We are a start-up that writes controllers for leg-assist devices. We need gait data from people who walk, climb stairs and sit down in ordinary rooms, away from a motion laboratory. We want an unpowered research exoskeleton for the right leg that records on itself. It measures knee and ankle bend, the motion of thigh and shank, and the load under heel and ball. It must not steer the leg. One frame must fit different adults, set by our own staff with hand tools. First units go to test wearers this season, so nothing may wait for tooling. Use is indoors and dry, over sports clothing and in the wearer's own low shoe. Kneeling and deep squats are excluded.

| Need | Target or limit |
|---|---|
| Volume | 10 a year |
| Parts and outside work | at most €2,500 each, no dedicated moulds |
| Mass | at most 0.75 kg |
| Knee bend | 0 to 105° |
| Ankle | 20° toes up, 45° toes down |
| Free sideways lean, each way | 12° at knee, 15° at ankle |
| Ankle-to-knee length | 420 to 460 mm, set within 5 mm |
| Angle resolution | 0.1° |
| Recording on one charge | 4 h |
| Knee forced against full bend | 17 N m |
| Sideways push at ankle, knee bent square | 10 N |
| Knock on the electronics | 100 N |
| Shoe's footbed at the heel | 68 mm wide |
| Ankle bones | 76 mm across, axis 65 mm above footbed |
| Leg front to back | thigh about 140 mm, calf about 115 mm |

The designer's answer:

## What the leg does to the frame

No axis is driven, so no motor or gearing has to be sized. Three loads remain.

- **Full bend.** With the thigh cuff 171 mm above the knee, 17 N m is 100 N at the cuff.
- **Sideways push.** At the longest shank, 10 N × 0.467 m twists the knee joint with 4.7 N m.
- **Knock.** 100 N on the edge of the electronics box.

## Following the leg without steering it

1. **One frame, on the outer side.** A second frame inside the leg would double the joints and strike the other leg. The price of one side is that cuff loads twist the bars.

2. **Two crossing axes at knee and ankle.** A plain hinge is lighter, but a 12° lean would shift the thigh cuff by 171 × tan 12° = 36 mm. A ball joint follows the lean but mixes it into the measured angle. I hang a round housing between two fork arms on fore-and-aft pivots, and let a hub turn inside it for the bend. The sensor tilts with the housing, so leaning never changes its gap.

3. **The same joint twice.** At ten frames a year, sharing housing, hub, yoke and arms gives lots of 20 to 40 and one set of jigs. This serves the price.

4. **Two thin ball bearings in each housing.** They are 15 × 24 × 5 mm, with centres 7 mm apart. At 1.25 kN static each, they bear 1,250 × 7 = 8.7 N m against 4.7.

5. **A magnet in the hub's end, read by a 14-bit chip.** The chip isn't in the model yet. One step is 360/16,384 = 0.022°. A potentiometer would add a wiping contact and its friction.

## Where the bend must end

6. **A stop at 120°, inside the knee joint.** I estimate that the cuffs would meet from 124° and the fork would reach the electronics at 128°. Two 5 mm pins in the housing meet a nose on the knee link, whatever the tilt or length setting.
   - Pin force: 17 N m / 18.5 mm = 920 N.
   - Pin bending: 920 × 3.8 / 12.3 = 284 MPa.
   - Inner bearing: 920 × 6.1 / 7 = 802 N, under 1.25 kN.

   The other stop lies 10° past straight. A worn frame should not load it, because the wearer's knee stops first.

## One frame for many legs

7. **Tongues in slots, bolted through cross holes.** A smooth clamp sets any length, but can creep and has to be measured again. Holes repeat a setting. The ankle gives 24 mm in steps of 12, the shank 30 in steps of 5, and the thigh 24 in steps of 6, always with two screws.

8. **7075-T6 for bars, arms and link.** A tongue is 11.9 × 5 mm with 3.2 mm cross holes, which leaves 1.8 × 11.9² / 6 = 42.5 mm³. Even the whole 17 N m gives 400 MPa. 6061-T6 yields at about 240 MPa, 7075-T6 at about 470. If one fork arm takes all 100 N, it sees about 370 MPa beside its dowel slot. The yoke is thicker; I estimate 160 MPa there and keep 6061-T6. The cuff's load acts about 66 mm inside the bar, and its 6.6 N m of twist is in none of these sums.

9. **Rolled cuffs of 2 mm 5052-H32.** They wrap the outer side, and 25 mm webbing closes them. Foam 3 mm thick lines them.

## A foot that fits inside a shoe

10. **A printed nylon heel cup.** A carbon laminate would be thinner, but needs a mould to be spread over a few frames. The price limit decides for PA12. The cup is 68 mm wide at the sole and leaves 76 mm between its ankle pads. Its plate thins from 2 to 0.8 mm at the front edge.

11. **An aluminium insert in the cup's wall.** The M4 screw to the hub then clamps metal only, and no plastic can creep in its grip.

12. **Sensors in a removable insole.** Two force-sensing films lie under heel and ball. The insole has its own plug, so it comes out without a wire being cut.

## Recording on the leg

13. **The box sits outside the shank, below the knee.** A belt box would need a cable across the hip. A mount 22.5 mm high holds it off the bar, and two roofed steps in its back let the bent knee's fork pass. In the knock, 100 N × 27.5 mm bends the 5 mm floor beside the mount. Over the mount's 36 mm length that is 18 MPa. The upper edge overhangs the mount by 34 mm and is still to be worked out.

14. **A 300 mAh cell.** At about 60 mA it gives 5 h nominal, at the supply's limit of 100 mA only 3 h. For 4 h the mean must stay under 75 mA.

15. **Leads with loose turns.** The harness runs behind the bars and keeps slack turns for the length settings. Each lead is tied to a lug where it enters the box, so a pull does not reach its plug. The ankle's short lead unplugs behind the yoke, and the joint comes off without soldering.

## Making ten a year

- **Laser-cut aluminium:** bars, arms and cuffs. Tongues and dowel holes are finished on the mill. The shank bar and cuffs are rolled.
- **Milled:** foot insert, yokes and knee link; the last two have their edge holes drilled in jigs.
- **Turned, then drilled:** hubs, housings and retainers. The housings' flats are milled.
- **Sintered PA12:** foot piece, sole down.
- **Filament-printed PETG:** box, lid and mount. The box is solid because its floor carries it, and the mount because screws squeeze it.
- **Cut from sheet or roll:** foam pads, sensor sheaths and webbing. The insole is routed.
- **Boards:** etched and reflowed FR4.
- **Bought:** bearings, shims, circlips, pivot screws, bushes, magnets, pins, force sensors, buckles, connectors, cell, card and switch.

## Assembly and service

1. Bond the magnet and press the dowel into each hub. Add retainer, bearings, shims and circlip.
2. Press the stop pins into the knee's housing. Fit both housings and screw down the retainers.
3. Dowel and screw the arms to the yokes, then hang the housings on their pivot screws.
4. Fit the encoder boards and the knee link. Bond the insert into the cup and screw it to the ankle hub. Lay in the insole with its sensors, then stick in the ankle pads.
5. Fit cuffs, sensor boards and electronics to the bars. Plug in the leads at the box, tie them to their lugs and shut the lid.
6. Slide in the bars, set the lengths and bolt them through.
7. Plug in the ankle's and the insole's leads, thread the straps, tie the harness and zero both angles.

To change a length, take out two screws. The card is reached from outside. The charging socket will be too, but isn't in the model yet.

## Check against the brief

| Target | Verdict |
|---|---|
| Price, no moulds | no moulds: met; price must be costed before release |
| Mass 0.75 kg | to be tested; estimate 0.62 kg |
| Knee 0 to 105° | met: −10 to 120° |
| Ankle 20° up, 45° down | met: 25° and 55° |
| Sideways 12° and 15° | met: 15° and 20° |
| Length 420 to 460 mm, within 5 mm | met: 413 to 467 mm, within 2.5 mm |
| Resolution 0.1° | to be tested: steps of 0.022°, but noise governs |
| 4 h | to be tested; 5 h nominal |
| 17 N m | to be tested on a whole frame, once the cuff's twist is worked out |
| 10 N sideways | to be tested; bearings hold 8.7 N m against 4.7, twist in the drilled tongues must be worked out first |
| 100 N knock | to be tested on printed parts, once the upper edge is worked out |
| Footbed and ankle widths | met: 68 and 76 mm |
| Thigh and calf | met: about 140 and 115 mm between the pads |
| Ankle axis at 65 mm | drawn so; the 6 mm insole lifts the foot, so the buyer must say if 65 mm includes it; if not, the axis must rise 6 mm |
| No steering | to be tested on wearers; cuff forces from the knee's shifting axis must be worked out |
| Thigh and shank motion, foot loads | films and bare inertial boards are placed; the boards' chips must be added, then accuracy tested |

Weak spots still open:

- At the longest thigh setting, 90 N at the cuff already makes 17 N m.
- Forcing the frame backwards past straight loads the link's tongue harder than full bend does. That stop is for handling only, and its safe load must be worked out.
- At 120° with full inward tilt, I estimate only 0.5 mm between fork and knee link; the fork needs more relief there. At the shortest settings the thigh cuff then touches the calf strap.
- The joints are open to dust and sweat.

design.py (build123d, millimetres) builds the pieces and their assembly, and ends with product, the parts list, where each made piece names the folder of its shop programs. Its other words: bodies: what moves as one, the first standing still; joins: how the copies of a body hold; joints: a tree, each at 0 in the pose drawn; holds_by: the pair that keeps a setting, or hand, or load; stops: copies that meet at the end of a range; cables: drawn only; order: each copy with the way it comes from, and how far; show: about six seconds of the product at work; stands: false if it is held, hung or bolted down; in_place: wound, tied or threaded where it sits; yearly: how many are made in a year; spec: the ratings, loads, sizes and flows of such a product. Part 1 of 3:

FILE: design.py
"""Passive gait-measuring exoskeleton for the right leg: foot, shank and thigh, linked by two instrumented two-axis joints.

Flat and round pieces are drawn as they are seen from the outer side of the leg: x forward, y up, z away from the leg.
"""
from math import atan2, copysign, cos, degrees, radians, sin, sqrt, tan

from build123d import *


# Skeleton
ANKLE_HEIGHT = 65  # over the foot piece's underside; the wearer's shoe adds 25
SHANK = 430
KNEE_AHEAD = 16
THIGH_LEAN = 3.5
LINK_LEAN = 12
KNEE_RANGE = (-10, 120)  # from stop to stop; the cuffs would meet from 124 on, and the fork would reach the logger box at 128
ANKLE_RANGE = (-55, 25)
KNEE_TILT, ANKLE_TILT = 15, 20

# Threads and holes
PITCH = {2: 0.4, 3: 0.5, 4: 0.7}
CLEARANCE = {2: 2.4, 3: 3.4, 4: 4.5}
SUNK_HEAD = 2.24
DRILL_POINT = 118

# Bearings, two 6802 in each joint, parted by shim rings: at 1.25 kN static and 7 apart they bear a moment of 8.7 N m
BEARING_BORE, BEARING_D, BEARING_W = 15, 24, 5
INNER_RING_D, OUTER_RING_BORE = 17.9, 21.4
BEARING_PLAY = 0.01  # the radial clearance of such a bearing, drawn between its rings
SHIM_D, SHIM_T, SHIMS = 21, 1, 2  # DIN 988
BEARING_SPAN = BEARING_W + SHIMS * SHIM_T
END_PLAY = 0.05

# Housing and retainer
HOUSING_D, HOUSING_T = 46, 12  # with the retainer's flange
HOUSING_FLATS = 44.3
OPENING_D, ABUTMENT_D, NECK_D = 16, 22, 27
FLOOR_Z, SHOULDER_Z = 2.7, 1.1  # the floor stays clear of the circlip over the hub's whole end play
EDGE = 0.5
LEAD_IN = 0.3
RETAINER_D, RETAINER_T, CAP_D, CAP_LIP = 44, 2, 30, 1.2
RETAINER_PLAY = 0.1
RETAINER_CIRCLE, RETAINER_SCREWS, RETAINER_FIRST = 37, 6, 30
RETAINER_THREAD, ENCODER_THREAD, PIVOT_THREAD = 4.8, 4.1, 8
RETAINER_Z = RETAINER_T - HOUSING_T / 2
BEARING_Z = SHOULDER_Z - BEARING_SPAN - BEARING_W
NECK_Z = BEARING_Z + 0.2

# Hub, magnet and dowels
FLANGE_D, FLANGE_T, FLANGE_Z, COLLAR_D = 27, 1.3, -14, 17  # the flange stays clear of the retainer's cap over the hub's whole end play
SPIGOT_D, SPIGOT_H, SPIGOT_PLAY = 16, 1, 0.06
FLANGE_RELIEF = 0.1  # the link and the foot insert bear on the spigot's end, under the screws
HUB_END = 6.8
HUB_CIRCLE, HUB_THREAD = 10, 6
CENTRE_THREAD = 9.2
CLIP_T, CLIP_B, CLIP_GAP, CLIP_HOLE, GROOVE_D, GROOVE_W = 1, 2.2, 3.3, 1.3, 14.3, 1.1  # AV 15 x 1 in a DIN 471 groove: its lugs point inward, clear of the encoder's screws
MAGNET_D, MAGNET_T, MAGNET_POCKET = 6, 2.5, 6.1
PIN_D, PIN_L, PIN_IN = 2, 6, 4  # ISO 2338
PIN_PILOT, PIN_SEAT, PIN_FIT, PIN_ROOM = 1.9, 1.98, 2.02, 2.2
PIN_RADIUS, PIN_ANGLE, PIN_SOCKET, PAST_REAMER = 5.4, -45, 2.3, 0.5
SPIGOT_Z = FLANGE_Z - SPIGOT_H
GROOVE_Z = SHOULDER_Z + CLIP_T + END_PLAY - GROOVE_W

# Knee stops: two pins in the housing meet a nose on the link, with 920 N at 17 N m
STOP_CIRCLE, STOP_FIRST = RETAINER_CIRCLE, 120  # opposite each other, midway between the retainer's screws
STOP_D, STOP_L, STOP_IN = 5, 12, 7  # ISO 2338
STOP_PILOT, STOP_SEAT, STOP_ROOM = 4.8, 4.98, 5.3
STOP_WEB_W, STOP_WEB_H, STOP_NOSE_H, STOP_UNDERCUT = 6, 4.4, 7.5, 0.3  # the web bridges the link's slot, and carries the nose
STOP_WEB_END = 11  # below the axis, where the web's horns are cut blunt
STOP_HOLLOW_R, STOP_HOLLOW = 2.6, 0.7

# Yoke and arms
YOKE_W, YOKE_T = 46, 8
YOKE_FOOT, YOKE_SHOULDER, YOKE_TOP = 19.5, 38, 77
YOKE_BAY_R = 24.5
CABLE_WAY_W, CABLE_WAY_TOP = 11, 26
STEM_W, SLOT_W, SLOT_FLOOR = 25, 12, 30
FLOOR_CHAMFER = 1  # the ribbon runs over both edges of the floor
CORNER_R, TIP_R = 2, 1
YOKE_SCREWS = (49, 61, 73)
CROSS_HOLE_D = 3.2  # the length screws pass one leg and the tongue, and are threaded into the other leg
ARM_T, ARM_TOP, ARM_BELOW, ARM_R = 2.5, YOKE_SHOULDER, 6, 2.5
ARM_SCREWS = (25.5, 31.5)
ARM_THREAD = 6.5
ARM_PINS = (21.5, 35.5)  # two dowels set each arm, and with it the tilt axis
ARM_SLOT = 0.4  # the lower dowel stands in a slot that is so much longer than wide: any arm goes on any yoke
BUSH_D, BUSH_L, BUSH_FLANGE_D, BUSH_FLANGE_T, BUSH_BORE = 5.5, 3, 9.5, 0.75, 4.05
BUSH_OVERSIZE = 0.08  # as moulded, for the press fit
PIVOT_D, PIVOT_L, PIVOT_HEAD_D = 4, 4, 7
WASHER_D, WASHER_T = 8, 0.5

# Knee link
LINK_T, LINK_SLOT_TOP, LINK_END = 6, 9.5, 58
LINK_SCREWS = (24, 34, 44, 54)
LINK_Z = FLANGE_Z - LINK_T / 2

# Bars
BAR_W, BAR_T = 19, 5
TONGUE_W, TONGUE_R = SLOT_W - 0.1, 3
ANKLE_TIP, ANKLE_TONGUE = 45, 44.5
LINK_TIP, LINK_TONGUE = 15, 50
THIGH_TIP, THIGH_TONGUE, THIGH_TOP = 39, 46, 192
ANKLE_CROSS_HOLES = (4, 16, 28)  # from the tip: settings of -12, 0 and 12, each with two screws 12 apart
LINK_CROSS_HOLES = range(4, 40, 5)  # settings of -5 to 25, each with two screws 10 or 20 apart
THIGH_CROSS_HOLES = range(4, 35, 6)  # settings of -6 to 18, each with two screws 12 apart
BOW, BOW_ANGLE, BOW_START, BOW_LOWER_R, BOW_UPPER_R = 9, 6, 100, 150, 400
BOW_RUN = (BOW - (BOW_LOWER_R + BOW_UPPER_R) * (1 - cos(radians(BOW_ANGLE)))) / sin(radians(BOW_ANGLE))
BOW_STEPS = [(BOW_START, BOW_ANGLE, BOW_LOWER_R), (BOW_RUN, -BOW_ANGLE, BOW_UPPER_R)]
KINK_Y, KINK_R = SHANK - KNEE_AHEAD / tan(radians(LINK_LEAN)), 60
BAR_HOLE_D = 3.4
SHANK_HOLES = (54, 66, 78, 171, 188, 239, 318)  # the first three lie clear of the cross holes
THIGH_HOLES = (98,)
SMALL_HOLE_D, SHANK_SMALL_HOLE, THIGH_SMALL_HOLE = 1.5, 159, 148  # above each inertial board

# Bands, pads and straps
BAND_W, BAND_T, BAND_FLAT, BAND_ANGLE, BAND_END, BAND_CORNER = 35, 2, 12, 80, 14, 4
CALF_R, THIGH_R = 50, 63
CALF_Y, THIGH_BAND_Y = 293, 171
BAND_SCREW_PITCH = 20
BAND_SLOT_L, BAND_SLOT_W, BAND_SLOT_EDGE = 27, 3.5, 4  # takes 25 mm webbing
PAD_W, PAD_T, PAD_END, PAD_HOLE = 38, 3, 4, 7
STRAP_W, STRAP_T, STRAP_GAP, STRAP_R = 25, 1, 1.1, 1.5
STRAP_FIRST, STRAP_TURN, GLIDE_L = 18, 50, 22
STRAP_BEND = {CALF_R: 20, THIGH_R: 34}
STRAP_SEAM = 12
RETURN_TURN = {CALF_R: 20, THIGH_R: 45}  # how far a socket's strap runs on behind its slide, where it is sewn down
SLIDE_L, SLIDE_T, SLIDE_BAR, SLIDE_RAIL, WEAVE_ANGLE = 20, 2.2, 4, 4, 45
THIGH_TAIL, CALF_FRONT_TAIL, CALF_REAR_TAIL = 190, 75, 130
TAIL_FOLD, TAIL_R = 175, 2
BUCKLE_W, BUCKLE_H, SOCKET_L, PLUG_L, BUCKLE_SLOT, BUCKLE_BAR = 31, 8, 31, 18, 3.5, 3.2
BUCKLE_SHIFT, BUCKLE_LIFT = 10, 0.75
TAPE_T, TAPE_H, WRAP_H = 0.3, 19, 15
TAPE_BEND, TAPE_LAP = 1, 12  # its radius at the bar's edge, and the angle that it runs on round the band
TIE_W, TIE_T = 2.5, 1
SHANK_TIES, STEM_TIE = (217, 258), 54
SENSOR_TAPE_Y, SENSOR_TAPE_X, SENSOR_TAPE_L = 118, -1, 14
HARNESS_ROOM = 2.6

# Foot piece and insole. The cup stands on a footbed 68 wide at the heel, and widens to leave 76 between the pads at the ankle bones
SOLE_W, CUP_W, FLARE_TOP = 68, 88, 42
CUP_WALL, CUP_FLOOR, CUP_ROUND = 3, 2, 3
HEEL_BACK, HEEL_R = -49, 31
FEATHER_X, PLATE_FRONT, PLATE_EDGE, PLATE_R = 52, 72, 0.8, 24
WALL_FRONT, WALL_BACK, WALL_ABOVE, INNER_WALL_ABOVE, WALL_SWEEP, RIM_R = 18, -27, 16, 8, 24, 1
HEEL_RIM, HEEL_RIM_X, HEEL_RIM_R = 46, -38, 8
CUP_BOSS_D, CUP_BOSS_H, CUP_HOLE = 28, 2, 6
INSERT_W, INSERT_DROP, INSERT_T, INSERT_NECK, BOND = 24, 8, 1.5, 19, 0.2
INSERT_Z = FLANGE_Z - CUP_BOSS_H - CUP_WALL
ANKLE_PAD_L, ANKLE_PAD_H, ANKLE_PAD_R, ANKLE_PAD_PROUD = 34, 28, 13, 1.5
LEAD_X, FOOT_LUG_Y, FOOT_SOCKET_Y = 12, 39, 26  # up the outer wall, where the joint holds the shoe off: the harness is tied to a lug, and ends in a socket
FOOT_LUG_SPAN, FOOT_LUG_GAP, CHEEK_T, CHEEK_PLAY = 3.2, 1.8, 1.5, 0.2
FURROW_W, FURROW_DEPTH, FURROW_TOP, FURROW_Y, FURROW_R, FURROW_END = 3.6, 0.8, 19, 6, 8, 40  # the insole's lead lies flush in an open furrow, under tape
FOOT_TAPE = [(6, 2.6, 0), (34, 2.6, 0), (23.5, 13.5, 0), (6, 13.5, 0)]
INSOLE_T = 6  # rebated for the plate, so that its top is level
INSOLE = [(-44.5, -29.5, 27), (50, -29.5, 150), (160, -50, 120), (232, -14, 36), (222, 42, 36), (150, 46, 120), (75, 28, 120), (20, 29.5, 150), (-44.5, 29.5, 27)]
REBATE_FRONT = PLATE_FRONT + 0.5
FSR_W, FSR_T, FSR_TAIL_W, FSR_TAIL_L = 43.7, 0.5, 7.6, 38  # 39.6 square active area
FSR_X = (-10, 144)  # the heel's sensor and its tail lie wholly on the plate, the ball's wholly ahead of it
FSR_Z = (CUP_FLOOR, 0)
SHEATH_W, SHEATH_T = 44, 0.25
FSR_RECESS, FSR_RECESS_DEPTH, CHANNEL_W, CHANNEL_X = 46, 1, 9, (53, 81)
CHANNEL_END, BYWAY_Y, BYWAY_W = (-39.5, -23), -20, 3  # the heel's channel opens at the outer edge; a byway brings the ball's wires into it

# Logger box
BOX_W, BOX_H, BOX_D, BOX_WALL, BOX_R = 74, 70, 23, 2, 3
BOX_X, BOX_Y, BOX_Z = 4, 365, 8
RELIEF_WALL = 1.6
RELIEFS = [  # depth and outline of two steps in the box's back: the yoke's stem and its shoulder pass there, at full bend and tilt
    (15, [(-40, 10, 0), (-35, 10, 0), (-32, 15, 3), (-15, 15, 3), (-15, 40, 0), (-40, 40, 0)]),
    (7.6, [(-25, 15, 0), (1, 15, 3), (16, 28, 3), (16, 40, 0), (-25, 40, 0)]),
]
LID_T, LID_SCREW_IN, LID_SINK_D, LID_SINK = 3, 4.5, 6.2, 1.4
LID_SCREWS = (BOX_W - 2 * LID_SCREW_IN, BOX_H - 2 * LID_SCREW_IN)
RIB_PITCH, RIB_GAP, RIB_DEPTH, RIB_ANGLE = 3, 1.2, 0.4, -60
FRONT_SLOT, FRONT_SILL = 46, 15
REAR_SLOT, REAR_SLOT_Y = 19, 6.7
HARNESS_X, HARNESS_NOTCH = 12, 18
LUG_W, LUG_L, LUG_T, LUG_HEAD, LUG_TOP, LUG_TIE = 7, 5.2, 1.6, 1.2, 18.6, 2.5
CARD_MOUTH, CARD_SCOOP, CARD_LIP = (12, 1.6), (15, 5.6), 0.6
USB_Y, USB_NOTCH = -13, (6, 11.5, 0.8)  # room under the lid for a micro-USB B plug's grip
POST_D, POST_H = 6.4, 14.6
FLOOR_T, SCREW_WELL_D, CELL_ROOM = 5, 7.4, 1  # the floor carries the box on its mount; the screw heads lie in pockets
STEEL_WASHER_D, STEEL_WASHER_T = 7, 0.5
MOUNT_X, MOUNT_SCREWS = 1, (336, 360)
MOUNT_W, MOUNT_L = 16, 36
MOUNT_H = BOX_Z - LINK_Z - BAR_T / 2
CELL_L, CELL_W, CELL_T, CELL_X, CELL_Y, CELL_TAPE = 31.5, 20, 6, 15, 3, 0.5
CELL_BED, CELL_RIM = 8.6, 3  # the cell lies close under the board's thermistor
SWITCH_AT = (59, -10, 26)

# Boards
PCB_T, PCB_R, PCB_HOLE, SPACER_H = 1.6, 1, 2.2, 3
PIN_PITCH, PIN_HOLE = 2.54, 1
ENCODER_W, ENCODER_TOP, ENCODER_BELOW, ENCODER_HOLES = 22, 8, 20, (18, 11)
ENCODER_PINS, ENCODER_PIN_Y = 5, -16
IMU_W, IMU_H, IMU_EDGE, IMU_SCREW_PITCH = 17, 26, 3, 20
IMU_PINS, IMU_PIN_X = 6, -12
SHANK_IMU_Y, THIGH_IMU = 142, (2, 128)
LOGGER_W, LOGGER_H, LOGGER_REAR = 66, 52, 1.5  # the rear edge reaches on to the wall, for the card
LOGGER_HOLES = [(-11, 23), (24, 23), (-24, -23), (24, -23)]
LOGGER_Z = BOX_WALL + POST_H
GH_PITCH, GH_H, GH_IN, GH_MOUTH, GH_PLUG_OUT = 1.25, 4.25, 3.4, 2.45, 3.1  # JST GH
SOCKETS = {  # ways: x, y, and the turn of a socket that opens towards -y
    2: (10.5, LOGGER_H / 2 - GH_IN, 180),
    3: (LOGGER_W / 2 - GH_IN, 0, 90),
    4: (GH_IN - LOGGER_W / 2, 1, -90),
    5: (GH_IN - LOGGER_W / 2, 11.5, -90),
    6: (LOGGER_W / 2 - GH_IN, 11.5, 90),
    11: (HARNESS_X - 1, GH_IN - LOGGER_H / 2, 0),
}
INLINE_L = 9  # a wire-to-wire socket for the same plugs
ANKLE_SOCKET_AT = (-7.75, 58)  # behind the yoke's rear leg
STAKING_W, STAKING_H, STAKING_Y, STAKING_R = 13.4, 3.6, (4.2, 14), 1.5  # a clear bead over the ankle header's solder joints, which holds the wires to the board
CONTACT_GRIP = 0.02
CARD_SOCKET = (-25.8, -12, -90)  # micro-SD, push-push
CARD_W, CARD_L, CARD_T, CARD_AT = 11, 15, 0.8, (-0.4, -2.2, 0.95)
WIRE_D, THIN_WIRE_D, SLEEVE_D = 1.1, 0.7, 3.6
LEAD_ROOM = {3: WIRE_D, 4: WIRE_D, 5: WIRE_D, 6: SLEEVE_D, 11: 2 * WIRE_D}  # ways: the lead's height on its lug
THIGH_SLACK_R, ANKLE_SLACK_R, INSOLE_SLACK_R, BIGHT_R = 7.5, 6.5, 8, 11  # of the loops that the leads pay out from
KNEE_PIN_Z, KNEE_PLUG_H, KNEE_PLUG_END, LATCH_T, LATCH_HOOK = 1.7, 4.4, 17, 0.9, 0.35
REAR_LOOP_TIE, FRONT_LOOP_TIE = ((-54, 18, 18), (-1, -0.45, 0.1)), ((41, -28, 13), (0, -1, 0.75))  # place and direction, from the knee

BASE = (Align.CENTER, Align.CENTER, Align.MIN)
HANG = (Align.CENTER, Align.CENTER, Align.MAX)
FLIP = Rot(180, 0, 0)
KNEE_Z = BOW - LINK_Z


def polar(radius, angle):
    return radius * cos(radians(angle)), radius * sin(radians(angle))


def grid(width, height):
    return [(x * width / 2, y * height / 2) for y in (1, -1) for x in (-1, 1)]


def mirrored(corners):
    """A right half, from the bottom up, with its left half."""
    return [*corners, *((-x, y, r) for x, y, r in corners[::-1])]


def outline(corners):
    """A face through corners (x, y, radius)."""
    with BuildSketch() as face:
        Polygon(*[corner[:2] for corner in corners], align=None)
        for x, y, radius in corners:
            if radius:
                fillet(face.vertices().sort_by_distance((x, y, 0))[0], radius)
    return face.sketch


def turned(profile):
    """A solid of revolution about z through points (radius, z)."""
    with BuildPart() as part:
        with BuildSketch(Plane.XZ):
            Polygon(*profile, align=None)
        revolve()
    return part.part


def drill_depth(d, thread):
    return thread + 2 * PITCH[d]


def point_length(d):
    return d / 2 / tan(radians(DRILL_POINT / 2))


def tapped(d, thread, point=True):
    """A blind tapped hole, down from z = 0."""
    core, deep = d - PITCH[d], drill_depth(d, thread)
    return turned([(0, 0), (d / 2, 0), (d / 2, -thread), (core / 2, -thread), (core / 2, -deep), (0, -deep - point * point_length(core))])


def reamed(d, depth, point=True, pilot=PIN_PILOT):
    """A blind hole for a dowel, down from z = 0."""
    deep = depth + PAST_REAMER
    return turned([(0, 0), (d / 2, 0), (d / 2, -depth), (pilot / 2, -depth), (pilot / 2, -deep), (0, -deep - point * point_length(pilot))])


def sideways(x, y, side):
    """A place on a front (1) or rear (-1) edge, with z out of that edge."""
    return Location((side * x, y, 0), (0, side * 90, 0))


# Strips: a step is (straight run, bend angle, mean radius, slant of the bend line)
def bent(here, angle, radius, slant=0):
    lift, drift = copysign(radius, angle), radians(abs(angle)) * radius * tan(radians(slant))
    return here * Rot(0, 0, -slant) * Pos(0, drift, lift) * Rot(0, -angle, 0) * Pos(0, 0, -lift) * Rot(0, 0, slant)


def filled(step):
    return (*step, 0, 0, 0)[:4]


def walked(steps, here=Location()):
    for run, angle, radius, slant in map(filled, steps):
        here = bent(here * Pos(run, 0, 0), angle, radius, slant)
    return here


def strip(width, thick, ahead, behind=()):
    """A strip that runs from the origin along +x (ahead) and along -x (behind), and bends towards +z."""
    with BuildPart() as part:
        for here, steps in ((Location(), ahead), (Rot(0, 0, 180), behind)):
            start = 0
            for run, angle, radius, slant in map(filled, steps):
                end = width / 2 * tan(radians(slant))
                with BuildSketch(Plane(here * Pos(0, 0, -thick / 2))):
                    Polygon((-start, -width / 2), (run - end, -width / 2), (run + end, width / 2), (start, width / 2), align=None)
                extrude(amount=thick)
                here, start = here * Pos(run, 0, 0), end
                if not angle:
                    continue
                section = Face.make_rect(width / cos(radians(slant)), thick, Plane.YZ)
                if slant:
                    loft([section.moved(bent(here, angle * k / 8, radius, slant) * Rot(0, 0, -slant)) for k in range(9)])
                else:
                    pivot = Plane(here * Pos(0, 0, copysign(radius, angle)))
                    revolve(section.moved(here), Axis(pivot.origin, pivot.y_dir * -copysign(1, angle)), abs(angle))
                here = bent(here, angle, radius, slant)
    return part.part


# Joint
RETAINER_HOLES = [polar(RETAINER_CIRCLE / 2, RETAINER_FIRST + k * 360 / RETAINER_SCREWS) for k in range(RETAINER_SCREWS)]
HUB_HOLES = [polar(HUB_CIRCLE / 2, k * 90) for k in range(4)]
HUB_PIN = polar(PIN_RADIUS, PIN_ANGLE)
STOP_HOLES = [polar(STOP_CIRCLE / 2, STOP_FIRST + k * 180) for k in range(2)]


def make_housing():
    r, t, seat, neck, shoulder = HOUSING_D / 2, HOUSING_T / 2, BEARING_D / 2, NECK_D / 2, SHOULDER_Z + END_PLAY
    with BuildPart() as housing:
        with BuildSketch(Plane.XZ):
            Polygon((OPENING_D / 2, t), (r - EDGE, t), (r, t - EDGE), (r, RETAINER_Z + LEAD_IN), (r - LEAD_IN, RETAINER_Z), (neck, RETAINER_Z), (neck, NECK_Z + LEAD_IN), (neck - LEAD_IN, NECK_Z),
                    (seat + LEAD_IN, NECK_Z), (seat, NECK_Z + LEAD_IN), (seat, shoulder), (ABUTMENT_D / 2, shoulder), (ABUTMENT_D / 2, FLOOR_Z), (OPENING_D / 2, FLOOR_Z), align=None)
        revolve()
        Box(HOUSING_FLATS, 2 * HOUSING_D, 3 * HOUSING_T, mode=Mode.INTERSECT)
        with Locations(*[sideways(HOUSING_FLATS / 2, 0, side) for side in (1, -1)]):
            add(tapped(3, PIVOT_THREAD, point=False), mode=Mode.SUBTRACT)  # flat-bottomed, as the bearing seat lies close behind
        with Locations(*[Pos(x, y, RETAINER_Z) * FLIP for x, y in RETAINER_HOLES]):
            add(tapped(2, RETAINER_THREAD), mode=Mode.SUBTRACT)
        with Locations(*[Pos(x, y, RETAINER_Z) * FLIP for x, y in STOP_HOLES]):  # they stay empty at the ankle
            add(reamed(STOP_SEAT, STOP_IN, point=False, pilot=STOP_PILOT), mode=Mode.SUBTRACT)
            Cone(STOP_SEAT / 2, STOP_SEAT / 2 + LEAD_IN, LEAD_IN, align=HANG, mode=Mode.SUBTRACT)
        with Locations(*[(x, y, t) for x, y in grid(*ENCODER_HOLES)]):
            add(tapped(2, ENCODER_THREAD), mode=Mode.SUBTRACT)
    return housing.part


def make_retainer():
    r, face, cap, bore, end = RETAINER_D / 2, -HOUSING_T / 2, CAP_D / 2, (NECK_D + RETAINER_PLAY) / 2, BEARING_Z - CAP_LIP
    with BuildPart() as retainer:
        with BuildSketch(Plane.XZ):
            Polygon((ABUTMENT_D / 2, end), (cap - LEAD_IN, end), (cap, end + LEAD_IN), (cap, face), (r - LEAD_IN, face), (r, face + LEAD_IN), (r, RETAINER_Z),
                    (bore + EDGE, RETAINER_Z), (bore, RETAINER_Z - EDGE), (bore, BEARING_Z), (ABUTMENT_D / 2, BEARING_Z), align=None)
        revolve()
        with Locations(*[Pos(x, y, face) * FLIP for x, y in RETAINER_HOLES]):
            CounterSinkHole(CLEARANCE[2] / 2, 2 * SUNK_HEAD / 2, counter_sink_angle=90)  # flush, as the leads slide over this face
        with Locations(*STOP_HOLES):
            Hole(STOP_ROOM / 2)
    return retainer.part


def make_hub():
    front, back = FLANGE_Z + FLANGE_RELIEF, FLANGE_Z + FLANGE_T
    journal, flange, spigot = BEARING_BORE / 2, FLANGE_D / 2, (SPIGOT_D - SPIGOT_PLAY) / 2
    with BuildPart() as hub:
        with BuildSketch(Plane.XZ):
            Polygon((0, SPIGOT_Z), (spigot - LEAD_IN, SPIGOT_Z), (spigot, SPIGOT_Z + LEAD_IN), (spigot, front), (flange - LEAD_IN, front), (flange, front + LEAD_IN), (flange, back - LEAD_IN),
                    (flange - LEAD_IN, back), (COLLAR_D / 2, back), (COLLAR_D / 2, BEARING_Z), (journal, BEARING_Z), (journal, HUB_END - EDGE), (journal - EDGE, HUB_END),
                    (MAGNET_POCKET / 2, HUB_END), (MAGNET_POCKET / 2, HUB_END - MAGNET_T), (0, HUB_END - MAGNET_T), align=None)
            with Locations((GROOVE_D / 2, GROOVE_Z)):
                Rectangle(CLIP_B, GROOVE_W, align=Align.MIN, mode=Mode.SUBTRACT)
        revolve()
        with Locations(Pos(0, 0, SPIGOT_Z) * FLIP):
            add(tapped(4, CENTRE_THREAD), mode=Mode.SUBTRACT)
        with Locations(*[Pos(x, y, SPIGOT_Z) * FLIP for x, y in HUB_HOLES]):
            add(tapped(3, HUB_THREAD), mode=Mode.SUBTRACT)
        with Locations(Pos(*HUB_PIN, SPIGOT_Z) * FLIP):
            add(reamed(PIN_SEAT, PIN_IN), mode=Mode.SUBTRACT)
    return hub.part


def leg_holes():
    """Across a slot: a plain hole in the leg at +z, an M3 thread in the other."""
    return turned([(0, -STEM_W / 2), (3 / 2, -STEM_W / 2), (3 / 2, 0), (CROSS_HOLE_D / 2, 0), (CROSS_HOLE_D / 2, STEM_W / 2), (0, STEM_W / 2)])


def yoke_outline():
    with BuildSketch() as yoke:
        add(outline(mirrored([(YOKE_W / 2, YOKE_FOOT, 0), (YOKE_W / 2, YOKE_SHOULDER, TIP_R), (STEM_W / 2, YOKE_SHOULDER, CORNER_R), (STEM_W / 2, YOKE_TOP, CORNER_R),
                              (SLOT_W / 2, YOKE_TOP, CORNER_R), (SLOT_W / 2, SLOT_FLOOR, CORNER_R)])))
        Circle(YOKE_BAY_R, mode=Mode.SUBTRACT)
        RectangleRounded(CABLE_WAY_W, 2 * CABLE_WAY_TOP, CORNER_R, mode=Mode.SUBTRACT)
    return yoke.sketch


def make_yoke():
    with BuildPart() as yoke:
        extrude(yoke_outline(), YOKE_T / 2, both=True)
        for face in (Plane.XY, -Plane.XY):
            with BuildSketch(face.offset(YOKE_T / 2).shift_origin((0, SLOT_FLOOR + CORNER_R, face.z_dir.Z * YOKE_T / 2))):
                SlotOverall(SLOT_W + 2 * FLOOR_CHAMFER, 2 * (CORNER_R + FLOOR_CHAMFER))
            extrude(amount=-CORNER_R, taper=45, mode=Mode.SUBTRACT)
        with Locations(*[sideways(0, y, 1) for y in YOKE_SCREWS]):
            add(leg_holes(), mode=Mode.SUBTRACT)
        with Locations(*[sideways(YOKE_W / 2, y, side) for y in ARM_SCREWS for side in (1, -1)]):
            add(tapped(3, ARM_THREAD), mode=Mode.SUBTRACT)
        with Locations(*[sideways(YOKE_W / 2, y, side) for y in ARM_PINS for side in (1, -1)]):
            add(reamed(PIN_SEAT, PIN_IN), mode=Mode.SUBTRACT)
    return yoke.part


def arm_outline():
    return outline(mirrored([(YOKE_T / 2, -ARM_BELOW, ARM_R), (YOKE_T / 2, ARM_TOP, TIP_R)]))


def arm_slot():
    with BuildSketch() as slot:
        with Locations((0, ARM_PINS[0])):
            SlotCenterToCenter(ARM_SLOT, PIN_FIT, rotation=90)
    return slot.sketch


def make_fork_arm():
    with BuildPart() as arm:
        extrude(arm_outline(), ARM_T)
        Hole(BUSH_D / 2)
        with Locations(*[(0, y) for y in ARM_SCREWS]):
            Hole(CLEARANCE[3] / 2)
        with Locations((0, ARM_PINS[1])):
            Hole(PIN_FIT / 2)
        extrude(arm_slot(), ARM_T, mode=Mode.SUBTRACT)
    return arm.part


def link_outline():
    with BuildSketch() as link:
        Circle(STEM_W / 2)
        Rectangle(STEM_W, STEM_W, align=(Align.CENTER, Align.MAX), mode=Mode.SUBTRACT)
        add(outline(mirrored([(SLOT_W / 2, -LINK_SLOT_TOP, CORNER_R), (SLOT_W / 2, -LINK_END, TIP_R), (STEM_W / 2, -LINK_END, TIP_R), (STEM_W / 2, 0, 0)])))
    return link.sketch


def stop_ring():
    with BuildSketch() as ring:
        Circle((STOP_CIRCLE + STOP_WEB_W) / 2)
        Circle((STOP_CIRCLE - STOP_WEB_W) / 2, mode=Mode.SUBTRACT)
    return ring.sketch


def stop_nose():
    """The part of that ring between the first pin at full bend and the second at full stretch, with a hollow for each."""
    radius, straight = STOP_CIRCLE / 2, STOP_FIRST + LINK_LEAN - THIGH_LEAN
    pins = {1: straight + KNEE_RANGE[1], -1: straight + 180 + KNEE_RANGE[0]}
    with BuildSketch() as nose:
        add(stop_ring())
        Polygon((0, 0), *[polar(STOP_CIRCLE, angle + side * degrees((STOP_D / 2 - STOP_HOLLOW) / radius)) for side, angle in pins.items()], align=None, mode=Mode.INTERSECT)
        with Locations(*[polar(radius, angle - side * degrees((STOP_HOLLOW_R - STOP_D / 2) / radius)) for side, angle in pins.items()]):
            Circle(STOP_HOLLOW_R, mode=Mode.SUBTRACT)
    return nose.sketch


def make_knee_link():
    with BuildPart() as link:
        extrude(link_outline(), LINK_T / 2, both=True)
        with BuildSketch(Plane.XY.offset(LINK_T / 2)):
            add(stop_ring())
            with Locations((0, -STOP_WEB_END)):
                Rectangle(STEM_W, LINK_END, align=(Align.CENTER, Align.MAX), mode=Mode.INTERSECT)
        extrude(amount=STOP_WEB_H)
        with BuildSketch(Plane.XY.offset(LINK_T / 2)):
            add(stop_nose())
        extrude(amount=STOP_NOSE_H)
        with Locations((0, -STOP_CIRCLE / 2, LINK_T / 2)):
            Box(SLOT_W, 2 * STOP_WEB_W, STOP_UNDERCUT, align=BASE, mode=Mode.SUBTRACT)
        with Locations((0, 0, LINK_T / 2)):
            Hole(SPIGOT_D / 2, SPIGOT_H)
        with Locations((*HUB_PIN, LINK_T / 2)):
            Hole(PIN_ROOM / 2, SPIGOT_H + PIN_SOCKET)
        with Locations(*[Pos(x, y, -LINK_T / 2) * FLIP for x, y in HUB_HOLES]):
            CounterSinkHole(CLEARANCE[3] / 2, 3 * SUNK_HEAD / 2, counter_sink_angle=90)
        with Locations(*[sideways(0, -y, 1) for y in LINK_SCREWS]):
            add(leg_holes(), mode=Mode.SUBTRACT)
    return link.part


# Bars. A tongue's frame stands on its tip, with y towards the shoulder.
ANKLE_TONGUE_AT = Pos(0, ANKLE_TIP, 0)
LINK_TONGUE_AT = Pos(KNEE_AHEAD, SHANK, BOW) * Rot(0, 0, 180 - LINK_LEAN) * Pos(0, LINK_TIP, 0)
THIGH_TONGUE_AT = Pos(0, THIGH_TIP, 0)
SHANK_CROSSINGS = [place * sideways(0, y, 1) for place, holes in ((ANKLE_TONGUE_AT, ANKLE_CROSS_HOLES), (LINK_TONGUE_AT, LINK_CROSS_HOLES)) for y in holes]
THIGH_CROSSINGS = [THIGH_TONGUE_AT * sideways(0, y, 1) for y in THIGH_CROSS_HOLES]


def tongue(place, length, spare=0):
    """The corners of a tongue, from its left shoulder round the tip to its right shoulder."""
    half = [(TONGUE_W / 2 + spare, -spare, TONGUE_R + spare), (TONGUE_W / 2 + spare, length - spare, CORNER_R - spare), (BAR_W / 2, length - spare, 0)]
    return [(*tuple((place * Pos(x, y)).position)[:2], r) for x, y, r in [*((-x, y, r) for x, y, r in half[::-1]), *half]]


def shank_corners(spare=0):
    mitre = BAR_W / 2 * tan(radians(LINK_LEAN / 2))
    return [*tongue(ANKLE_TONGUE_AT, ANKLE_TONGUE, spare), (BAR_W / 2, KINK_Y - mitre, KINK_R),
            *tongue(LINK_TONGUE_AT, LINK_TONGUE, spare), (-BAR_W / 2, KINK_Y + mitre, KINK_R + BAR_W)]


def thigh_corners(spare=0):
    return [*tongue(THIGH_TONGUE_AT, THIGH_TONGUE, spare), (BAR_W / 2, THIGH_TOP, TONGUE_R), (-BAR_W / 2, THIGH_TOP, TONGUE_R)]


def on_shank(length, x=0):
    """The middle of the shank bar, so far along it from the ankle axis."""
    steps = []
    for run, angle, radius in BOW_STEPS:
        if length > run:
            turn = min(abs(angle), (length - run) / radians(radius))
            steps.append((run, copysign(turn, angle), radius))
            length -= run + radians(turn) * radius
            if turn < abs(angle):
                break
    return Rot(0, 0, 90) * walked([*steps, (length,)]) * Rot(0, 0, -90) * Pos(x, 0, 0)


def pair(middle, pitch):
    return middle - pitch / 2, middle + pitch / 2


SHANK_THREADS = [*((2, on_shank(y)) for y in pair(SHANK_IMU_Y, IMU_SCREW_PITCH)), *((3, Pos(0, y, BOW)) for y in pair(CALF_Y, BAND_SCREW_PITCH)), *((3, Pos(MOUNT_X, y, BOW)) for y in MOUNT_SCREWS)]
THIGH_THREADS = [*((2, Pos(THIGH_IMU[0], y)) for y in pair(THIGH_IMU[1], IMU_SCREW_PITCH)), *((3, Pos(0, y)) for y in pair(THIGH_BAND_Y, BAND_SCREW_PITCH))]


def make_shank_bar():
    with BuildPart() as bar:
        with Locations(Rot(0, 0, 90)):
            add(strip(4 * BAR_W, BAR_T, [*BOW_STEPS, (SHANK,)]))
        extrude(outline(shank_corners()), 2 * BOW, both=True, mode=Mode.INTERSECT)
        with Locations(*SHANK_CROSSINGS):
            Cylinder(CROSS_HOLE_D / 2, BAR_W, mode=Mode.SUBTRACT)
        for d, place in [*SHANK_THREADS, *((BAR_HOLE_D, on_shank(y)) for y in SHANK_HOLES), (SMALL_HOLE_D, on_shank(SHANK_SMALL_HOLE))]:
            with Locations(place):
                Cylinder(d / 2, 2 * BAR_T, mode=Mode.SUBTRACT)
    return bar.part


def make_thigh_bar():
    with BuildPart() as bar:
        extrude(outline(thigh_corners()), BAR_T / 2, both=True)
        with Locations(*THIGH_CROSSINGS):
            Cylinder(CROSS_HOLE_D / 2, BAR_W, mode=Mode.SUBTRACT)
        for d, place in [*THIGH_THREADS, *((BAR_HOLE_D, Pos(0, y)) for y in THIGH_HOLES), (SMALL_HOLE_D, Pos(0, THIGH_SMALL_HOLE))]:
            with Locations(place):
                Hole(d / 2)
    return bar.part


# Bands and straps. A band's frame has x forward, y down and z towards the leg.
def band_steps(radius):
    return [(BAND_FLAT, BAND_ANGLE, radius), (BAND_END,)]


def pad_steps(radius):
    return [(BAND_FLAT, BAND_ANGLE, radius - (BAND_T + PAD_T) / 2), (PAD_END,)]


def band(radius):
    steps = band_steps(radius)
    with BuildPart() as part:
        add(strip(BAND_W, BAND_T, steps, steps))
        ends = [turn * walked(steps) for turn in (Location(), Rot(0, 0, 180))]
        fillet([part.edges().sort_by_distance((end * Pos(0, side * BAND_W / 2)).position).filter_by(lambda e: abs(e.length - BAND_T) < 0.01)[0] for end in ends for side in (1, -1)], BAND_CORNER)
        with BuildSketch(*[Plane(end * Pos(-BAND_SLOT_EDGE - BAND_SLOT_W / 2, 0)) for end in ends]):
            RectangleRounded(BAND_SLOT_W, BAND_SLOT_L, TIP_R)
        extrude(amount=BAND_T, both=True, mode=Mode.SUBTRACT)
        with Locations(*[(0, y) for y in pair(0, BAND_SCREW_PITCH)]):
            Cylinder(CLEARANCE[3] / 2, 2 * BAND_T, mode=Mode.SUBTRACT)
    return part.part


def pad(radius):
    with BuildPart() as part:
        add(strip(PAD_W, PAD_T, pad_steps(radius), pad_steps(radius)))
        with Locations(*[(0, y) for y in pair(0, BAND_SCREW_PITCH)]):
            Cylinder(PAD_HOLE / 2, 2 * PAD_T, mode=Mode.SUBTRACT)  # room for the screw heads
    return part.part


def make_calf_band():
    return band(CALF_R)


def make_thigh_band():
    return band(THIGH_R)


def make_calf_pad():
    return pad(CALF_R)


def make_thigh_pad():
    return pad(THIGH_R)


def strap_start(radius):
    """Where a strap leaves the front end of its band."""
    return walked(band_steps(radius)) * Pos(0, 0, STRAP_R)


def round_leg(radius):
    return [(STRAP_FIRST, STRAP_TURN, STRAP_BEND[radius]), (GLIDE_L, STRAP_TURN, STRAP_BEND[radius])]


def buckle_reach(radius):
    """Where a strap starts its straight run to the buckle."""
    return walked(round_leg(radius), strap_start(radius)).position


def through_band(*rest):
    """Back through the band's slot, and down on to itself for the seam."""
    return [(BAND_SLOT_EDGE, -180, STRAP_R), (BAND_SLOT_EDGE + 2, -30, STRAP_R), (3, 30, STRAP_R), *rest]


def through_plug(radius, turn, slant, tail):
    """Over the bar of the buckle's plug and back on the outside, where the tail folds down."""
    bar, over = BUCKLE_SHIFT + PLUG_L - BUCKLE_BAR - BUCKLE_SLOT, (BUCKLE_BAR + STRAP_T) / 2
    reach, rise = buckle_reach(radius).X - bar, BUCKLE_H - STRAP_R
    return [*round_leg(radius), (reach + BUCKLE_BAR - 1, -90, STRAP_R), (rise, -180, over), (rise - STRAP_GAP, 90, STRAP_R), (reach - 2, -turn, STRAP_BEND[radius] + STRAP_GAP),
            (STRAP_W / 2 + 2, TAIL_FOLD, TAIL_R, slant), (tail,)]


WEAVE_RISE = SLIDE_T + 2 * STRAP_GAP
WEAVE_RUN = (WEAVE_RISE - (2 * STRAP_R + STRAP_GAP) * (1 - cos(radians(WEAVE_ANGLE)))) / sin(radians(WEAVE_ANGLE))
WEAVE_CROWN = SLIDE_BAR - 2 * STRAP_R + STRAP_T
WEAVE_HALF = WEAVE_CROWN / 2 + (2 * STRAP_R + STRAP_GAP) * sin(radians(WEAVE_ANGLE)) + WEAVE_RUN * cos(radians(WEAVE_ANGLE))


def through_slide(way, foot, crown, turn, radius):
    """Under an end bar, over the middle bar and under the other end bar, and on into the next bend."""
    level, angle = GLIDE_L / 2 - WEAVE_HALF, way * WEAVE_ANGLE
    return [(level, -angle, foot), (WEAVE_RUN, angle, crown), (WEAVE_CROWN, angle, crown), (WEAVE_RUN, -angle, foot), (level, way * turn, radius)]


def through_socket(radius):
    """Through the slide, round the bar of the buckle's socket, and back on the outside through the slide to its seam."""
    reach, rise, slope = buckle_reach(radius).X + BUCKLE_SHIFT - SOCKET_L + BUCKLE_BAR - 1, 5.5, 60
    drop = (rise + 2 * STRAP_R - STRAP_GAP - 2 * STRAP_R * (1 - cos(radians(slope)))) / sin(radians(slope))
    back = reach - 3 - 2 * STRAP_R * sin(radians(slope)) - drop * cos(radians(slope))
    inner, outer = STRAP_BEND[radius], STRAP_BEND[radius] + STRAP_GAP
    return [round_leg(radius)[0], *through_slide(1, STRAP_R + STRAP_GAP, STRAP_R, STRAP_TURN, inner), (reach, -90, STRAP_R), (rise, -90, STRAP_R), (3, -slope, STRAP_R), (drop, slope, STRAP_R),
            (back, -STRAP_TURN, outer), *through_slide(-1, STRAP_R, STRAP_R + STRAP_GAP, RETURN_TURN[radius], outer), (1,)]


STRAPS = {  # the steps towards the buckle, and those through the band
    "thigh front": (through_plug(THIGH_R, 25, 45, THIGH_TAIL), through_band((STRAP_SEAM,))),
    "thigh rear": (through_socket(THIGH_R), through_band((STRAP_SEAM,))),
    "calf front": (through_socket(CALF_R), through_band((STRAP_SEAM + 10, 160, TAIL_R, -55), (CALF_FRONT_TAIL,))),
    "calf rear": (through_plug(CALF_R, 10, -45, CALF_REAR_TAIL), through_band((STRAP_SEAM,))),
}


def make_thigh_front_strap():
    return strip(STRAP_W, STRAP_T, *STRAPS["thigh front"])


def make_thigh_rear_strap():
    return strip(STRAP_W, STRAP_T, *STRAPS["thigh rear"])


def make_calf_front_strap():
    return strip(STRAP_W, STRAP_T, *STRAPS["calf front"])


def make_calf_rear_strap():
    return strip(STRAP_W, STRAP_T, *STRAPS["calf rear"])


# Foot. The foot's frame has x forward, y towards the other foot and z up.
CUP_TOP = ANKLE_HEIGHT + WALL_ABOVE
FOOT_JOINT = Location((0, FLANGE_Z - CUP_BOSS_H - CUP_W / 2, ANKLE_HEIGHT), (90, 0, 0))
PLATE_TOP = [(PLATE_FRONT, PLATE_EDGE, 0), (FEATHER_X, CUP_FLOOR, 0)]


def cup_half_width(z):
    return (SOLE_W + (CUP_W - SOLE_W) * min(z / FLARE_TOP, 1)) / 2


WALL = Location((0, -SOLE_W / 2, 0), (90 + degrees(atan2((CUP_W - SOLE_W) / 2, FLARE_TOP)), 0, 0))  # on the outer wall's flare: x forward, y up it, z out of it


def gh_width(ways):
    return (ways - 1) * GH_PITCH + 4.5


def cup_body(inset, bottom, radius):
    with BuildPart() as body:
        for z in (bottom, FLARE_TOP, CUP_TOP + 1):
            back, half, front = HEEL_BACK + inset, cup_half_width(z) - inset, 2 * PLATE_FRONT + inset
            with BuildSketch(Plane.XY.offset(z)):
                add(outline([(back, -half, HEEL_R - inset), (front, -half, 0), (front, half, 0), (back, half, HEEL_R - inset)]))
        loft(ruled=True)
        fillet(body.faces().sort_by(Axis.Z)[0].edges().sort_by(Axis.X)[:-1], radius)
    return body.part


def cup_side(above):
    """Seen from the side: the plate with its feathered edge, the ear at the ankle, and the dip behind it."""
    top = ANKLE_HEIGHT + above
    return outline([(-CUP_W, 0, 0), (PLATE_FRONT, 0, 0), *PLATE_TOP, (WALL_FRONT + 6, CUP_FLOOR, WALL_SWEEP), (WALL_FRONT, top, WALL_ABOVE),
                    (WALL_BACK, top, WALL_ABOVE), (HEEL_RIM_X, HEEL_RIM, HEEL_RIM_R), (-CUP_W, HEEL_RIM, 0)])


def insert_outline(spare=0):
    with BuildSketch() as plate:
        with Locations((0, -INSERT_DROP / 2)):
            SlotCenterToCenter(INSERT_DROP, INSERT_W + 2 * spare, rotation=90)
    return plate.sketch


def make_foot_piece():
    with BuildPart() as cup:
        add(cup_body(0, 0, CUP_ROUND))
        add(cup_body(CUP_WALL, CUP_FLOOR, CUP_ROUND / 2), mode=Mode.SUBTRACT)
        with BuildPart(mode=Mode.INTERSECT):  # the inner ear is the lower, under the shoe's collar
            for above, reach in ((WALL_ABOVE, CUP_W), (INNER_WALL_ABOVE, -CUP_W)):
                with BuildSketch(Plane.XZ):
                    add(cup_side(above))
                extrude(amount=reach)
        fillet(cup.edges().filter_by(lambda edge: edge.center().Z > ANKLE_HEIGHT and edge.length > 2 * CUP_WALL), RIM_R)
        with BuildSketch():  # the plate's front corners
            with Locations((PLATE_FRONT, 0)):
                Rectangle(2 * PLATE_R, CUP_W)
                RectangleRounded(PLATE_FRONT, 2 * cup_half_width(CUP_FLOOR), PLATE_R, align=(Align.MAX, Align.CENTER), mode=Mode.SUBTRACT)
        extrude(amount=CUP_WALL, mode=Mode.SUBTRACT)
        with Locations(FOOT_JOINT * Pos(0, 0, FLANGE_Z)):
            Cylinder(CUP_BOSS_D / 2, CUP_BOSS_H, align=HANG)
            Cylinder(INSERT_NECK / 2 + BOND, CUP_BOSS_H + CUP_WALL, align=HANG, mode=Mode.SUBTRACT)
        with BuildSketch(Plane(FOOT_JOINT * Pos(0, 0, INSERT_Z))):
            add(insert_outline(BOND))
        extrude(amount=INSERT_T, mode=Mode.SUBTRACT)
        with Locations(Location((0, CUP_W / 2, ANKLE_HEIGHT), (90, 0, 0))):
            Cylinder(CUP_HOLE / 2, 4 * CUP_WALL, mode=Mode.SUBTRACT)
        with BuildSketch(Plane(WALL * Pos(LEAD_X, FOOT_LUG_Y) * Rot(0, 90, 0) * Rot(0, 0, 90))):  # the lug: the tie passes under it, and the wires lie on it
            with Locations((0, -CHEEK_T)):
                RectangleRounded(FOOT_LUG_SPAN + 2 * CHEEK_T, CHEEK_T + FOOT_LUG_GAP + LUG_T, TIP_R, align=(Align.CENTER, Align.MIN))
            Rectangle(FOOT_LUG_SPAN, 2 * FOOT_LUG_GAP, mode=Mode.SUBTRACT)
        extrude(amount=LUG_W / 2, both=True)
        with BuildSketch(Plane(WALL * Pos(LEAD_X, FOOT_SOCKET_Y + INLINE_L / 2 - GH_MOUTH, -CHEEK_T))):  # two cheeks locate and guard the socket
            with GridLocations(gh_width(4) + 2 * CHEEK_PLAY + CHEEK_T, 0, 2, 1):
                SlotOverall(INLINE_L, CHEEK_T, rotation=90)
        extrude(amount=CHEEK_T + GH_H)
        with BuildSketch(Plane(WALL)):
            inner, outer = ([(LEAD_X + side, FURROW_TOP, 0), (LEAD_X + side, FURROW_Y + side, FURROW_R - side), (FURROW_END, FURROW_Y + side, 0)] for side in (FURROW_W / 2, -FURROW_W / 2))
            add(outline([*outer, *inner[::-1]]))
        extrude(amount=FURROW_DEPTH, both=True, mode=Mode.SUBTRACT)
    return cup.part


def make_foot_insert():
    """Bonded into the cup's wall, and bears on the end of the hub's spigot: the foot screw clamps metal only.."""
    with BuildPart() as insert:
        with BuildSketch(Plane.XY.offset(INSERT_Z)):
            add(insert_outline())
        extrude(amount=INSERT_T)
        with Locations((0, 0, FLANGE_Z)):
            Cylinder(INSERT_NECK / 2, FLANGE_Z - INSERT_Z, align=HANG)
            Hole(SPIGOT_D / 2, SPIGOT_H)
        with Locations((*HUB_PIN, SPIGOT_Z)):
            add(reamed(PIN_FIT, PIN_SOCKET, point=False), mode=Mode.SUBTRACT)
        with Locations(Pos(0, 0, INSERT_Z) * FLIP):
            CounterSinkHole(CLEARANCE[4] / 2, 4 * SUNK_HEAD / 2, counter_sink_angle=90)
    return insert.part

def ankle_pad_outline():
    with BuildSketch() as face:
        RectangleRounded(ANKLE_PAD_L, ANKLE_PAD_H, ANKLE_PAD_R)
    return face.sketch


def make_ankle_pad():
    with BuildPart() as cushion:
        extrude(ankle_pad_outline(), PAD_T)
    return cushion.part


def insole_recess(n):
    """For the heel's (0) or the ball's (1) sensor, its tail, and its wires towards the outer edge."""
    sensor, channel = FSR_X[n], CHANNEL_X[n]
    with BuildSketch() as recess:
        with Locations((sensor, 0)):
            RectangleRounded(FSR_RECESS, FSR_RECESS, 1.6)
        with Locations(((sensor + channel) / 2, 0)):
            Rectangle(abs(channel - sensor), CHANNEL_W)
        with Locations((channel, CHANNEL_W / 2)):
            RectangleRounded(CHANNEL_W, CHANNEL_W / 2 - CHANNEL_END[n], 1.6, align=(Align.CENTER, Align.MAX))
    return recess.sketch


def make_insole():
    with BuildPart() as insole:
        extrude(outline(INSOLE), INSOLE_T)
        with BuildSketch(Plane.XZ):
            add(outline([(HEEL_BACK, 0, 0), (REBATE_FRONT, 0, 0), (REBATE_FRONT, PLATE_EDGE, 0), *PLATE_TOP, (HEEL_BACK, CUP_FLOOR, 0)]))
        extrude(amount=CUP_W, both=True, mode=Mode.SUBTRACT)
        for n, z in enumerate(FSR_Z):
            extrude(insole_recess(n), z + FSR_RECESS_DEPTH, mode=Mode.SUBTRACT)
        with BuildSketch():
            SlotCenterPoint((sum(CHANNEL_X) / 2, BYWAY_Y), (CHANNEL_X[1], BYWAY_Y), BYWAY_W)
        extrude(amount=CUP_FLOOR + FSR_RECESS_DEPTH, mode=Mode.SUBTRACT)
    return insole.part


SHEATH_STEPS = [(SHEATH_W / 2, 180, (FSR_T + SHEATH_T) / 2), (SHEATH_W,)], [(SHEATH_W / 2,)]


def make_sensor_sheath():
    return strip(SHEATH_W, SHEATH_T, *SHEATH_STEPS)


def make_force_sensor():
    with BuildPart() as sensor:
        with BuildSketch():
            RectangleRounded(FSR_W, FSR_W, 2)
            Rectangle(FSR_W / 2 + FSR_TAIL_L, FSR_TAIL_W, align=(Align.MIN, Align.CENTER))
        extrude(amount=FSR_T)
    return sensor.part


# Logger
MOUNT_HOLES = [(MOUNT_X - BOX_X, y - BOX_Y) for y in MOUNT_SCREWS]
LUGS = {ways: Pos(*((copysign(BOX_W / 2, x), y) if turn else (x, -BOX_H / 2)), LUG_TOP) * Rot(0, 0, turn) for ways, (x, y, turn) in SOCKETS.items() if ways in LEAD_ROOM}
CARD_IN_BOX = Pos(*CARD_SOCKET[:2], LOGGER_Z + PCB_T) * Rot(0, 0, CARD_SOCKET[2])


def make_logger_box():
    with BuildPart() as box:
        with BuildSketch():
            RectangleRounded(BOX_W, BOX_H, BOX_R)
        extrude(amount=BOX_D)
        chamfer(box.faces().sort_by(Axis.Z)[0].edges(), 0.4)
        with BuildSketch(Plane.XY.offset(FLOOR_T)):
            Rectangle(BOX_W - 2 * BOX_WALL, BOX_H - 2 * BOX_WALL)
            with Locations(*grid(BOX_W, BOX_H)):
                RectangleRounded(4 * LID_SCREW_IN - 2, 4 * LID_SCREW_IN - 2, BOX_R, mode=Mode.SUBTRACT)
        extrude(amount=BOX_D, mode=Mode.SUBTRACT)
        with BuildSketch(Plane.XY.offset(FLOOR_T)):
            with Locations((CELL_X, CELL_Y)):
                RectangleRounded(CELL_W + 2 * (CELL_ROOM + RELIEF_WALL), CELL_L + 2 * (CELL_ROOM + RELIEF_WALL), CELL_ROOM + RELIEF_WALL)
        extrude(amount=CELL_BED + CELL_RIM - FLOOR_T)
        with Locations(*[(x, y, BOX_WALL) for x, y in LOGGER_HOLES]):
            Cylinder(POST_D / 2, POST_H, align=BASE)
        for depth, corners in RELIEFS:  # the steps are roofed, so that the box stays shut
            with BuildSketch(Plane.XY.offset(FLOOR_T)):
                offset(outline(corners), RELIEF_WALL)
                RectangleRounded(BOX_W, BOX_H, BOX_R, mode=Mode.INTERSECT)
            extrude(amount=depth + RELIEF_WALL - FLOOR_T)
        for depth, corners in RELIEFS:
            extrude(outline(corners), depth, dir=(0, 0, 1), mode=Mode.SUBTRACT)
        with BuildSketch(Plane.XY.offset(CELL_BED)):
            with Locations((CELL_X, CELL_Y)):
                RectangleRounded(CELL_W + 2 * CELL_ROOM, CELL_L + 2 * CELL_ROOM, CELL_ROOM)
        extrude(amount=CELL_RIM, mode=Mode.SUBTRACT)
        with Locations(*[(x, y, LOGGER_Z) for x, y in LOGGER_HOLES]):
            Hole(3 / 2, 7.2)  # M2 heat-set inserts
        with Locations(*[(x, y, BOX_D) for x, y in grid(*LID_SCREWS)]):
            Hole(4 / 2, 7)  # M3 heat-set inserts
        with Locations(*[(x, y, FLOOR_T) for x, y in MOUNT_HOLES]):
            Cylinder(SCREW_WELL_D / 2, FLOOR_T - BOX_WALL, align=HANG, mode=Mode.SUBTRACT)
            Hole(CLEARANCE[3] / 2, FLOOR_T)
        for x, y, size, sill in ((BOX_W / 2, 0, (3 * BOX_WALL, FRONT_SLOT), FRONT_SILL), (-BOX_W / 2, REAR_SLOT_Y, (3 * BOX_WALL, REAR_SLOT), LOGGER_Z),
                                 (HARNESS_X, -BOX_H / 2, (HARNESS_NOTCH, 3 * BOX_WALL), LOGGER_Z)):
            with Locations((x, y, sill)):  # the harness is laid in from above, and the lid closes the slots
                Box(*size, BOX_D, align=BASE, mode=Mode.SUBTRACT)
        with Locations(*LUGS.values()):
            with Locations((0, BOX_WALL / 2)):
                Box(LUG_W, BOX_WALL, LUG_TOP - FRONT_SILL, align=HANG)
            with Locations((0, -LUG_L / 2)):
                Box(LUG_W, LUG_L, LUG_T, align=HANG)
            with Locations((0, LUG_HEAD / 2 - LUG_L)):
                Box(LUG_W + 2 * TIE_T, LUG_HEAD, LUG_T, align=HANG)
        card = (CARD_IN_BOX * Pos(*CARD_AT)).position
        for depth, size in ((0, CARD_SCOOP), (BOX_WALL - CARD_LIP, CARD_MOUTH), (BOX_WALL, CARD_MOUTH)):  # the card's mouth, in a scoop for the finger
            with BuildSketch(Plane.YZ.offset(depth - BOX_W / 2)):
                with Locations((card.Y, card.Z)):
                    Rectangle(*size)
        loft(ruled=True, mode=Mode.SUBTRACT)
    return box.part


def make_logger_lid():
    with BuildPart() as lid:
        with BuildSketch():
            RectangleRounded(BOX_W, BOX_H, BOX_R)
        extrude(amount=LID_T)
        with BuildSketch(Plane.XY.offset(LID_T)):  # the diagonal ribs
            with Locations(Rot(0, 0, RIB_ANGLE)):
                with GridLocations(0, RIB_PITCH, 1, 29):
                    Rectangle(2 * BOX_W, RIB_GAP)
            RectangleRounded(BOX_W - 2, BOX_H - 2, BOX_R - 1, mode=Mode.INTERSECT)
            with Locations(*grid(*LID_SCREWS)):
                Circle(LID_SCREW_IN, mode=Mode.SUBTRACT)
        extrude(amount=-RIB_DEPTH, mode=Mode.SUBTRACT)
        with Locations(*[(x, y, LID_T) for x, y in grid(*LID_SCREWS)]):
            CounterBoreHole(CLEARANCE[3] / 2, LID_SINK_D / 2, LID_SINK)
        with Locations((BOX_W / 2, USB_Y)):
            Box(*USB_NOTCH, align=BASE, mode=Mode.SUBTRACT)
    return lid.part


def make_logger_mount():  # holds the box outside the fork, so that the knee can fold past it
    with BuildPart() as mount:
        with BuildSketch():
            RectangleRounded(MOUNT_W, MOUNT_L, BOX_R)
        extrude(amount=MOUNT_H)
        with Locations(*[(0, y) for y in pair(0, MOUNT_SCREWS[1] - MOUNT_SCREWS[0])]):
            Hole(CLEARANCE[3] / 2)
    return mount.part


# Boards
def row(count, pitch=PIN_PITCH):
    return [(k - (count - 1) / 2) * pitch for k in range(count)]


def board(width, height, middle, screws, pins=()):
    with BuildPart() as pcb:
        with BuildSketch():
            with Locations(middle):
                RectangleRounded(width, height, PCB_R)
            for d, places in ((PCB_HOLE, screws), (PIN_HOLE, pins)):
                if places:
                    with Locations(*places):
                        Circle(d / 2, mode=Mode.SUBTRACT)
        extrude(amount=PCB_T)
    return pcb.part


ENCODER_BOARD = (ENCODER_W, ENCODER_TOP + ENCODER_BELOW, (0, (ENCODER_TOP - ENCODER_BELOW) / 2), grid(*ENCODER_HOLES), [(x, ENCODER_PIN_Y) for x in row(ENCODER_PINS)])
IMU_BOARD = (IMU_W, IMU_H, (IMU_EDGE - IMU_W / 2, 0), [(0, y) for y in pair(0, IMU_SCREW_PITCH)], [(IMU_PIN_X, y) for y in row(IMU_PINS)])
LOGGER_BOARD = (LOGGER_W + LOGGER_REAR, LOGGER_H, (-LOGGER_REAR / 2, 0), LOGGER_HOLES)


def make_encoder_board():
    return board(*ENCODER_BOARD)


def make_inertial_board():
    return board(*IMU_BOARD)


def make_logger_board():
    return board(*LOGGER_BOARD)


# Bought parts
def screw(d, length, head, key, cross=False):
    """head: its profile, from the shank outward and up."""
    top, tip = head[-1][1], 0.15 * d
    with BuildPart() as part:
        add(turned([(0, -length), (d / 2 - tip, -length), (d / 2, tip - length), *head, (0, top)]))
        with BuildSketch(Plane.XY.offset(top)):
            if cross:
                Rectangle(key, key / 4)
                Rectangle(key / 4, key)
            else:
                RegularPolygon(key / 2, 6, major_radius=False)
        extrude(amount=-0.45 * d, mode=Mode.SUBTRACT)
    return part.part


def button_screw(length):
    return screw(3, length, [(1.5, 0), (2.85, 0), (2.85, 0.25), (2.55, 0.75), (2, 1.25), (1.25, 1.65)], 2)


def sunk_screw(d, length, key):
    return screw(d, length, [(d / 2, d * (1 - SUNK_HEAD) / 2), (d * SUNK_HEAD / 2, 0)], key)


def ring(bore, outside, height):
    with BuildPart() as part:
        Cylinder(outside / 2, height, align=BASE)
        Hole(bore / 2)
    return part.part


def make_cap_screw():
    return screw(3, 8, [(1.5, 0), (2.75, 0), (2.75, 2.7), (2.5, 3)], 2.5)


def make_pan_screw():
    return screw(2, 8, [(1, 0), (2, 0), (2, 0.7), (1.7, 1.25), (1.2, 1.6)], 2, cross=True)


def make_length_screw():
    return button_screw(STEM_W)


def make_band_screw():
    return button_screw(6)


def make_mount_screw():
    return button_screw(30)


def make_mount_washer():
    return ring(3.2, STEEL_WASHER_D, STEEL_WASHER_T)


def make_retainer_screw():
    return sunk_screw(2, 6, 1.3)


def make_link_screw():
    return sunk_screw(3, 10, 2)


def make_foot_screw():
    return sunk_screw(4, 12, 2.5)


def make_pivot_screw():
    return screw(3, 7, [(1.5, -1.5), (1.1, -1.5), (1.1, 0), (PIVOT_D / 2, 0), (PIVOT_D / 2, PIVOT_L), (PIVOT_HEAD_D / 2, PIVOT_L), (PIVOT_HEAD_D / 2, PIVOT_L + 2.7), (PIVOT_HEAD_D / 2 - LEAD_IN, PIVOT_L + 3)], 2)


def make_pivot_bush():
    end, outside = BUSH_L - BUSH_FLANGE_T, (BUSH_D + BUSH_OVERSIZE) / 2
    return turned([(BUSH_BORE / 2, -BUSH_FLANGE_T), (BUSH_FLANGE_D / 2, -BUSH_FLANGE_T), (BUSH_FLANGE_D / 2, 0), (outside, 0), (outside, end - EDGE), (outside - LEAD_IN, end), (BUSH_BORE / 2, end)])


def make_thrust_washer():
    return ring(PIVOT_D + 0.1, WASHER_D, WASHER_T)
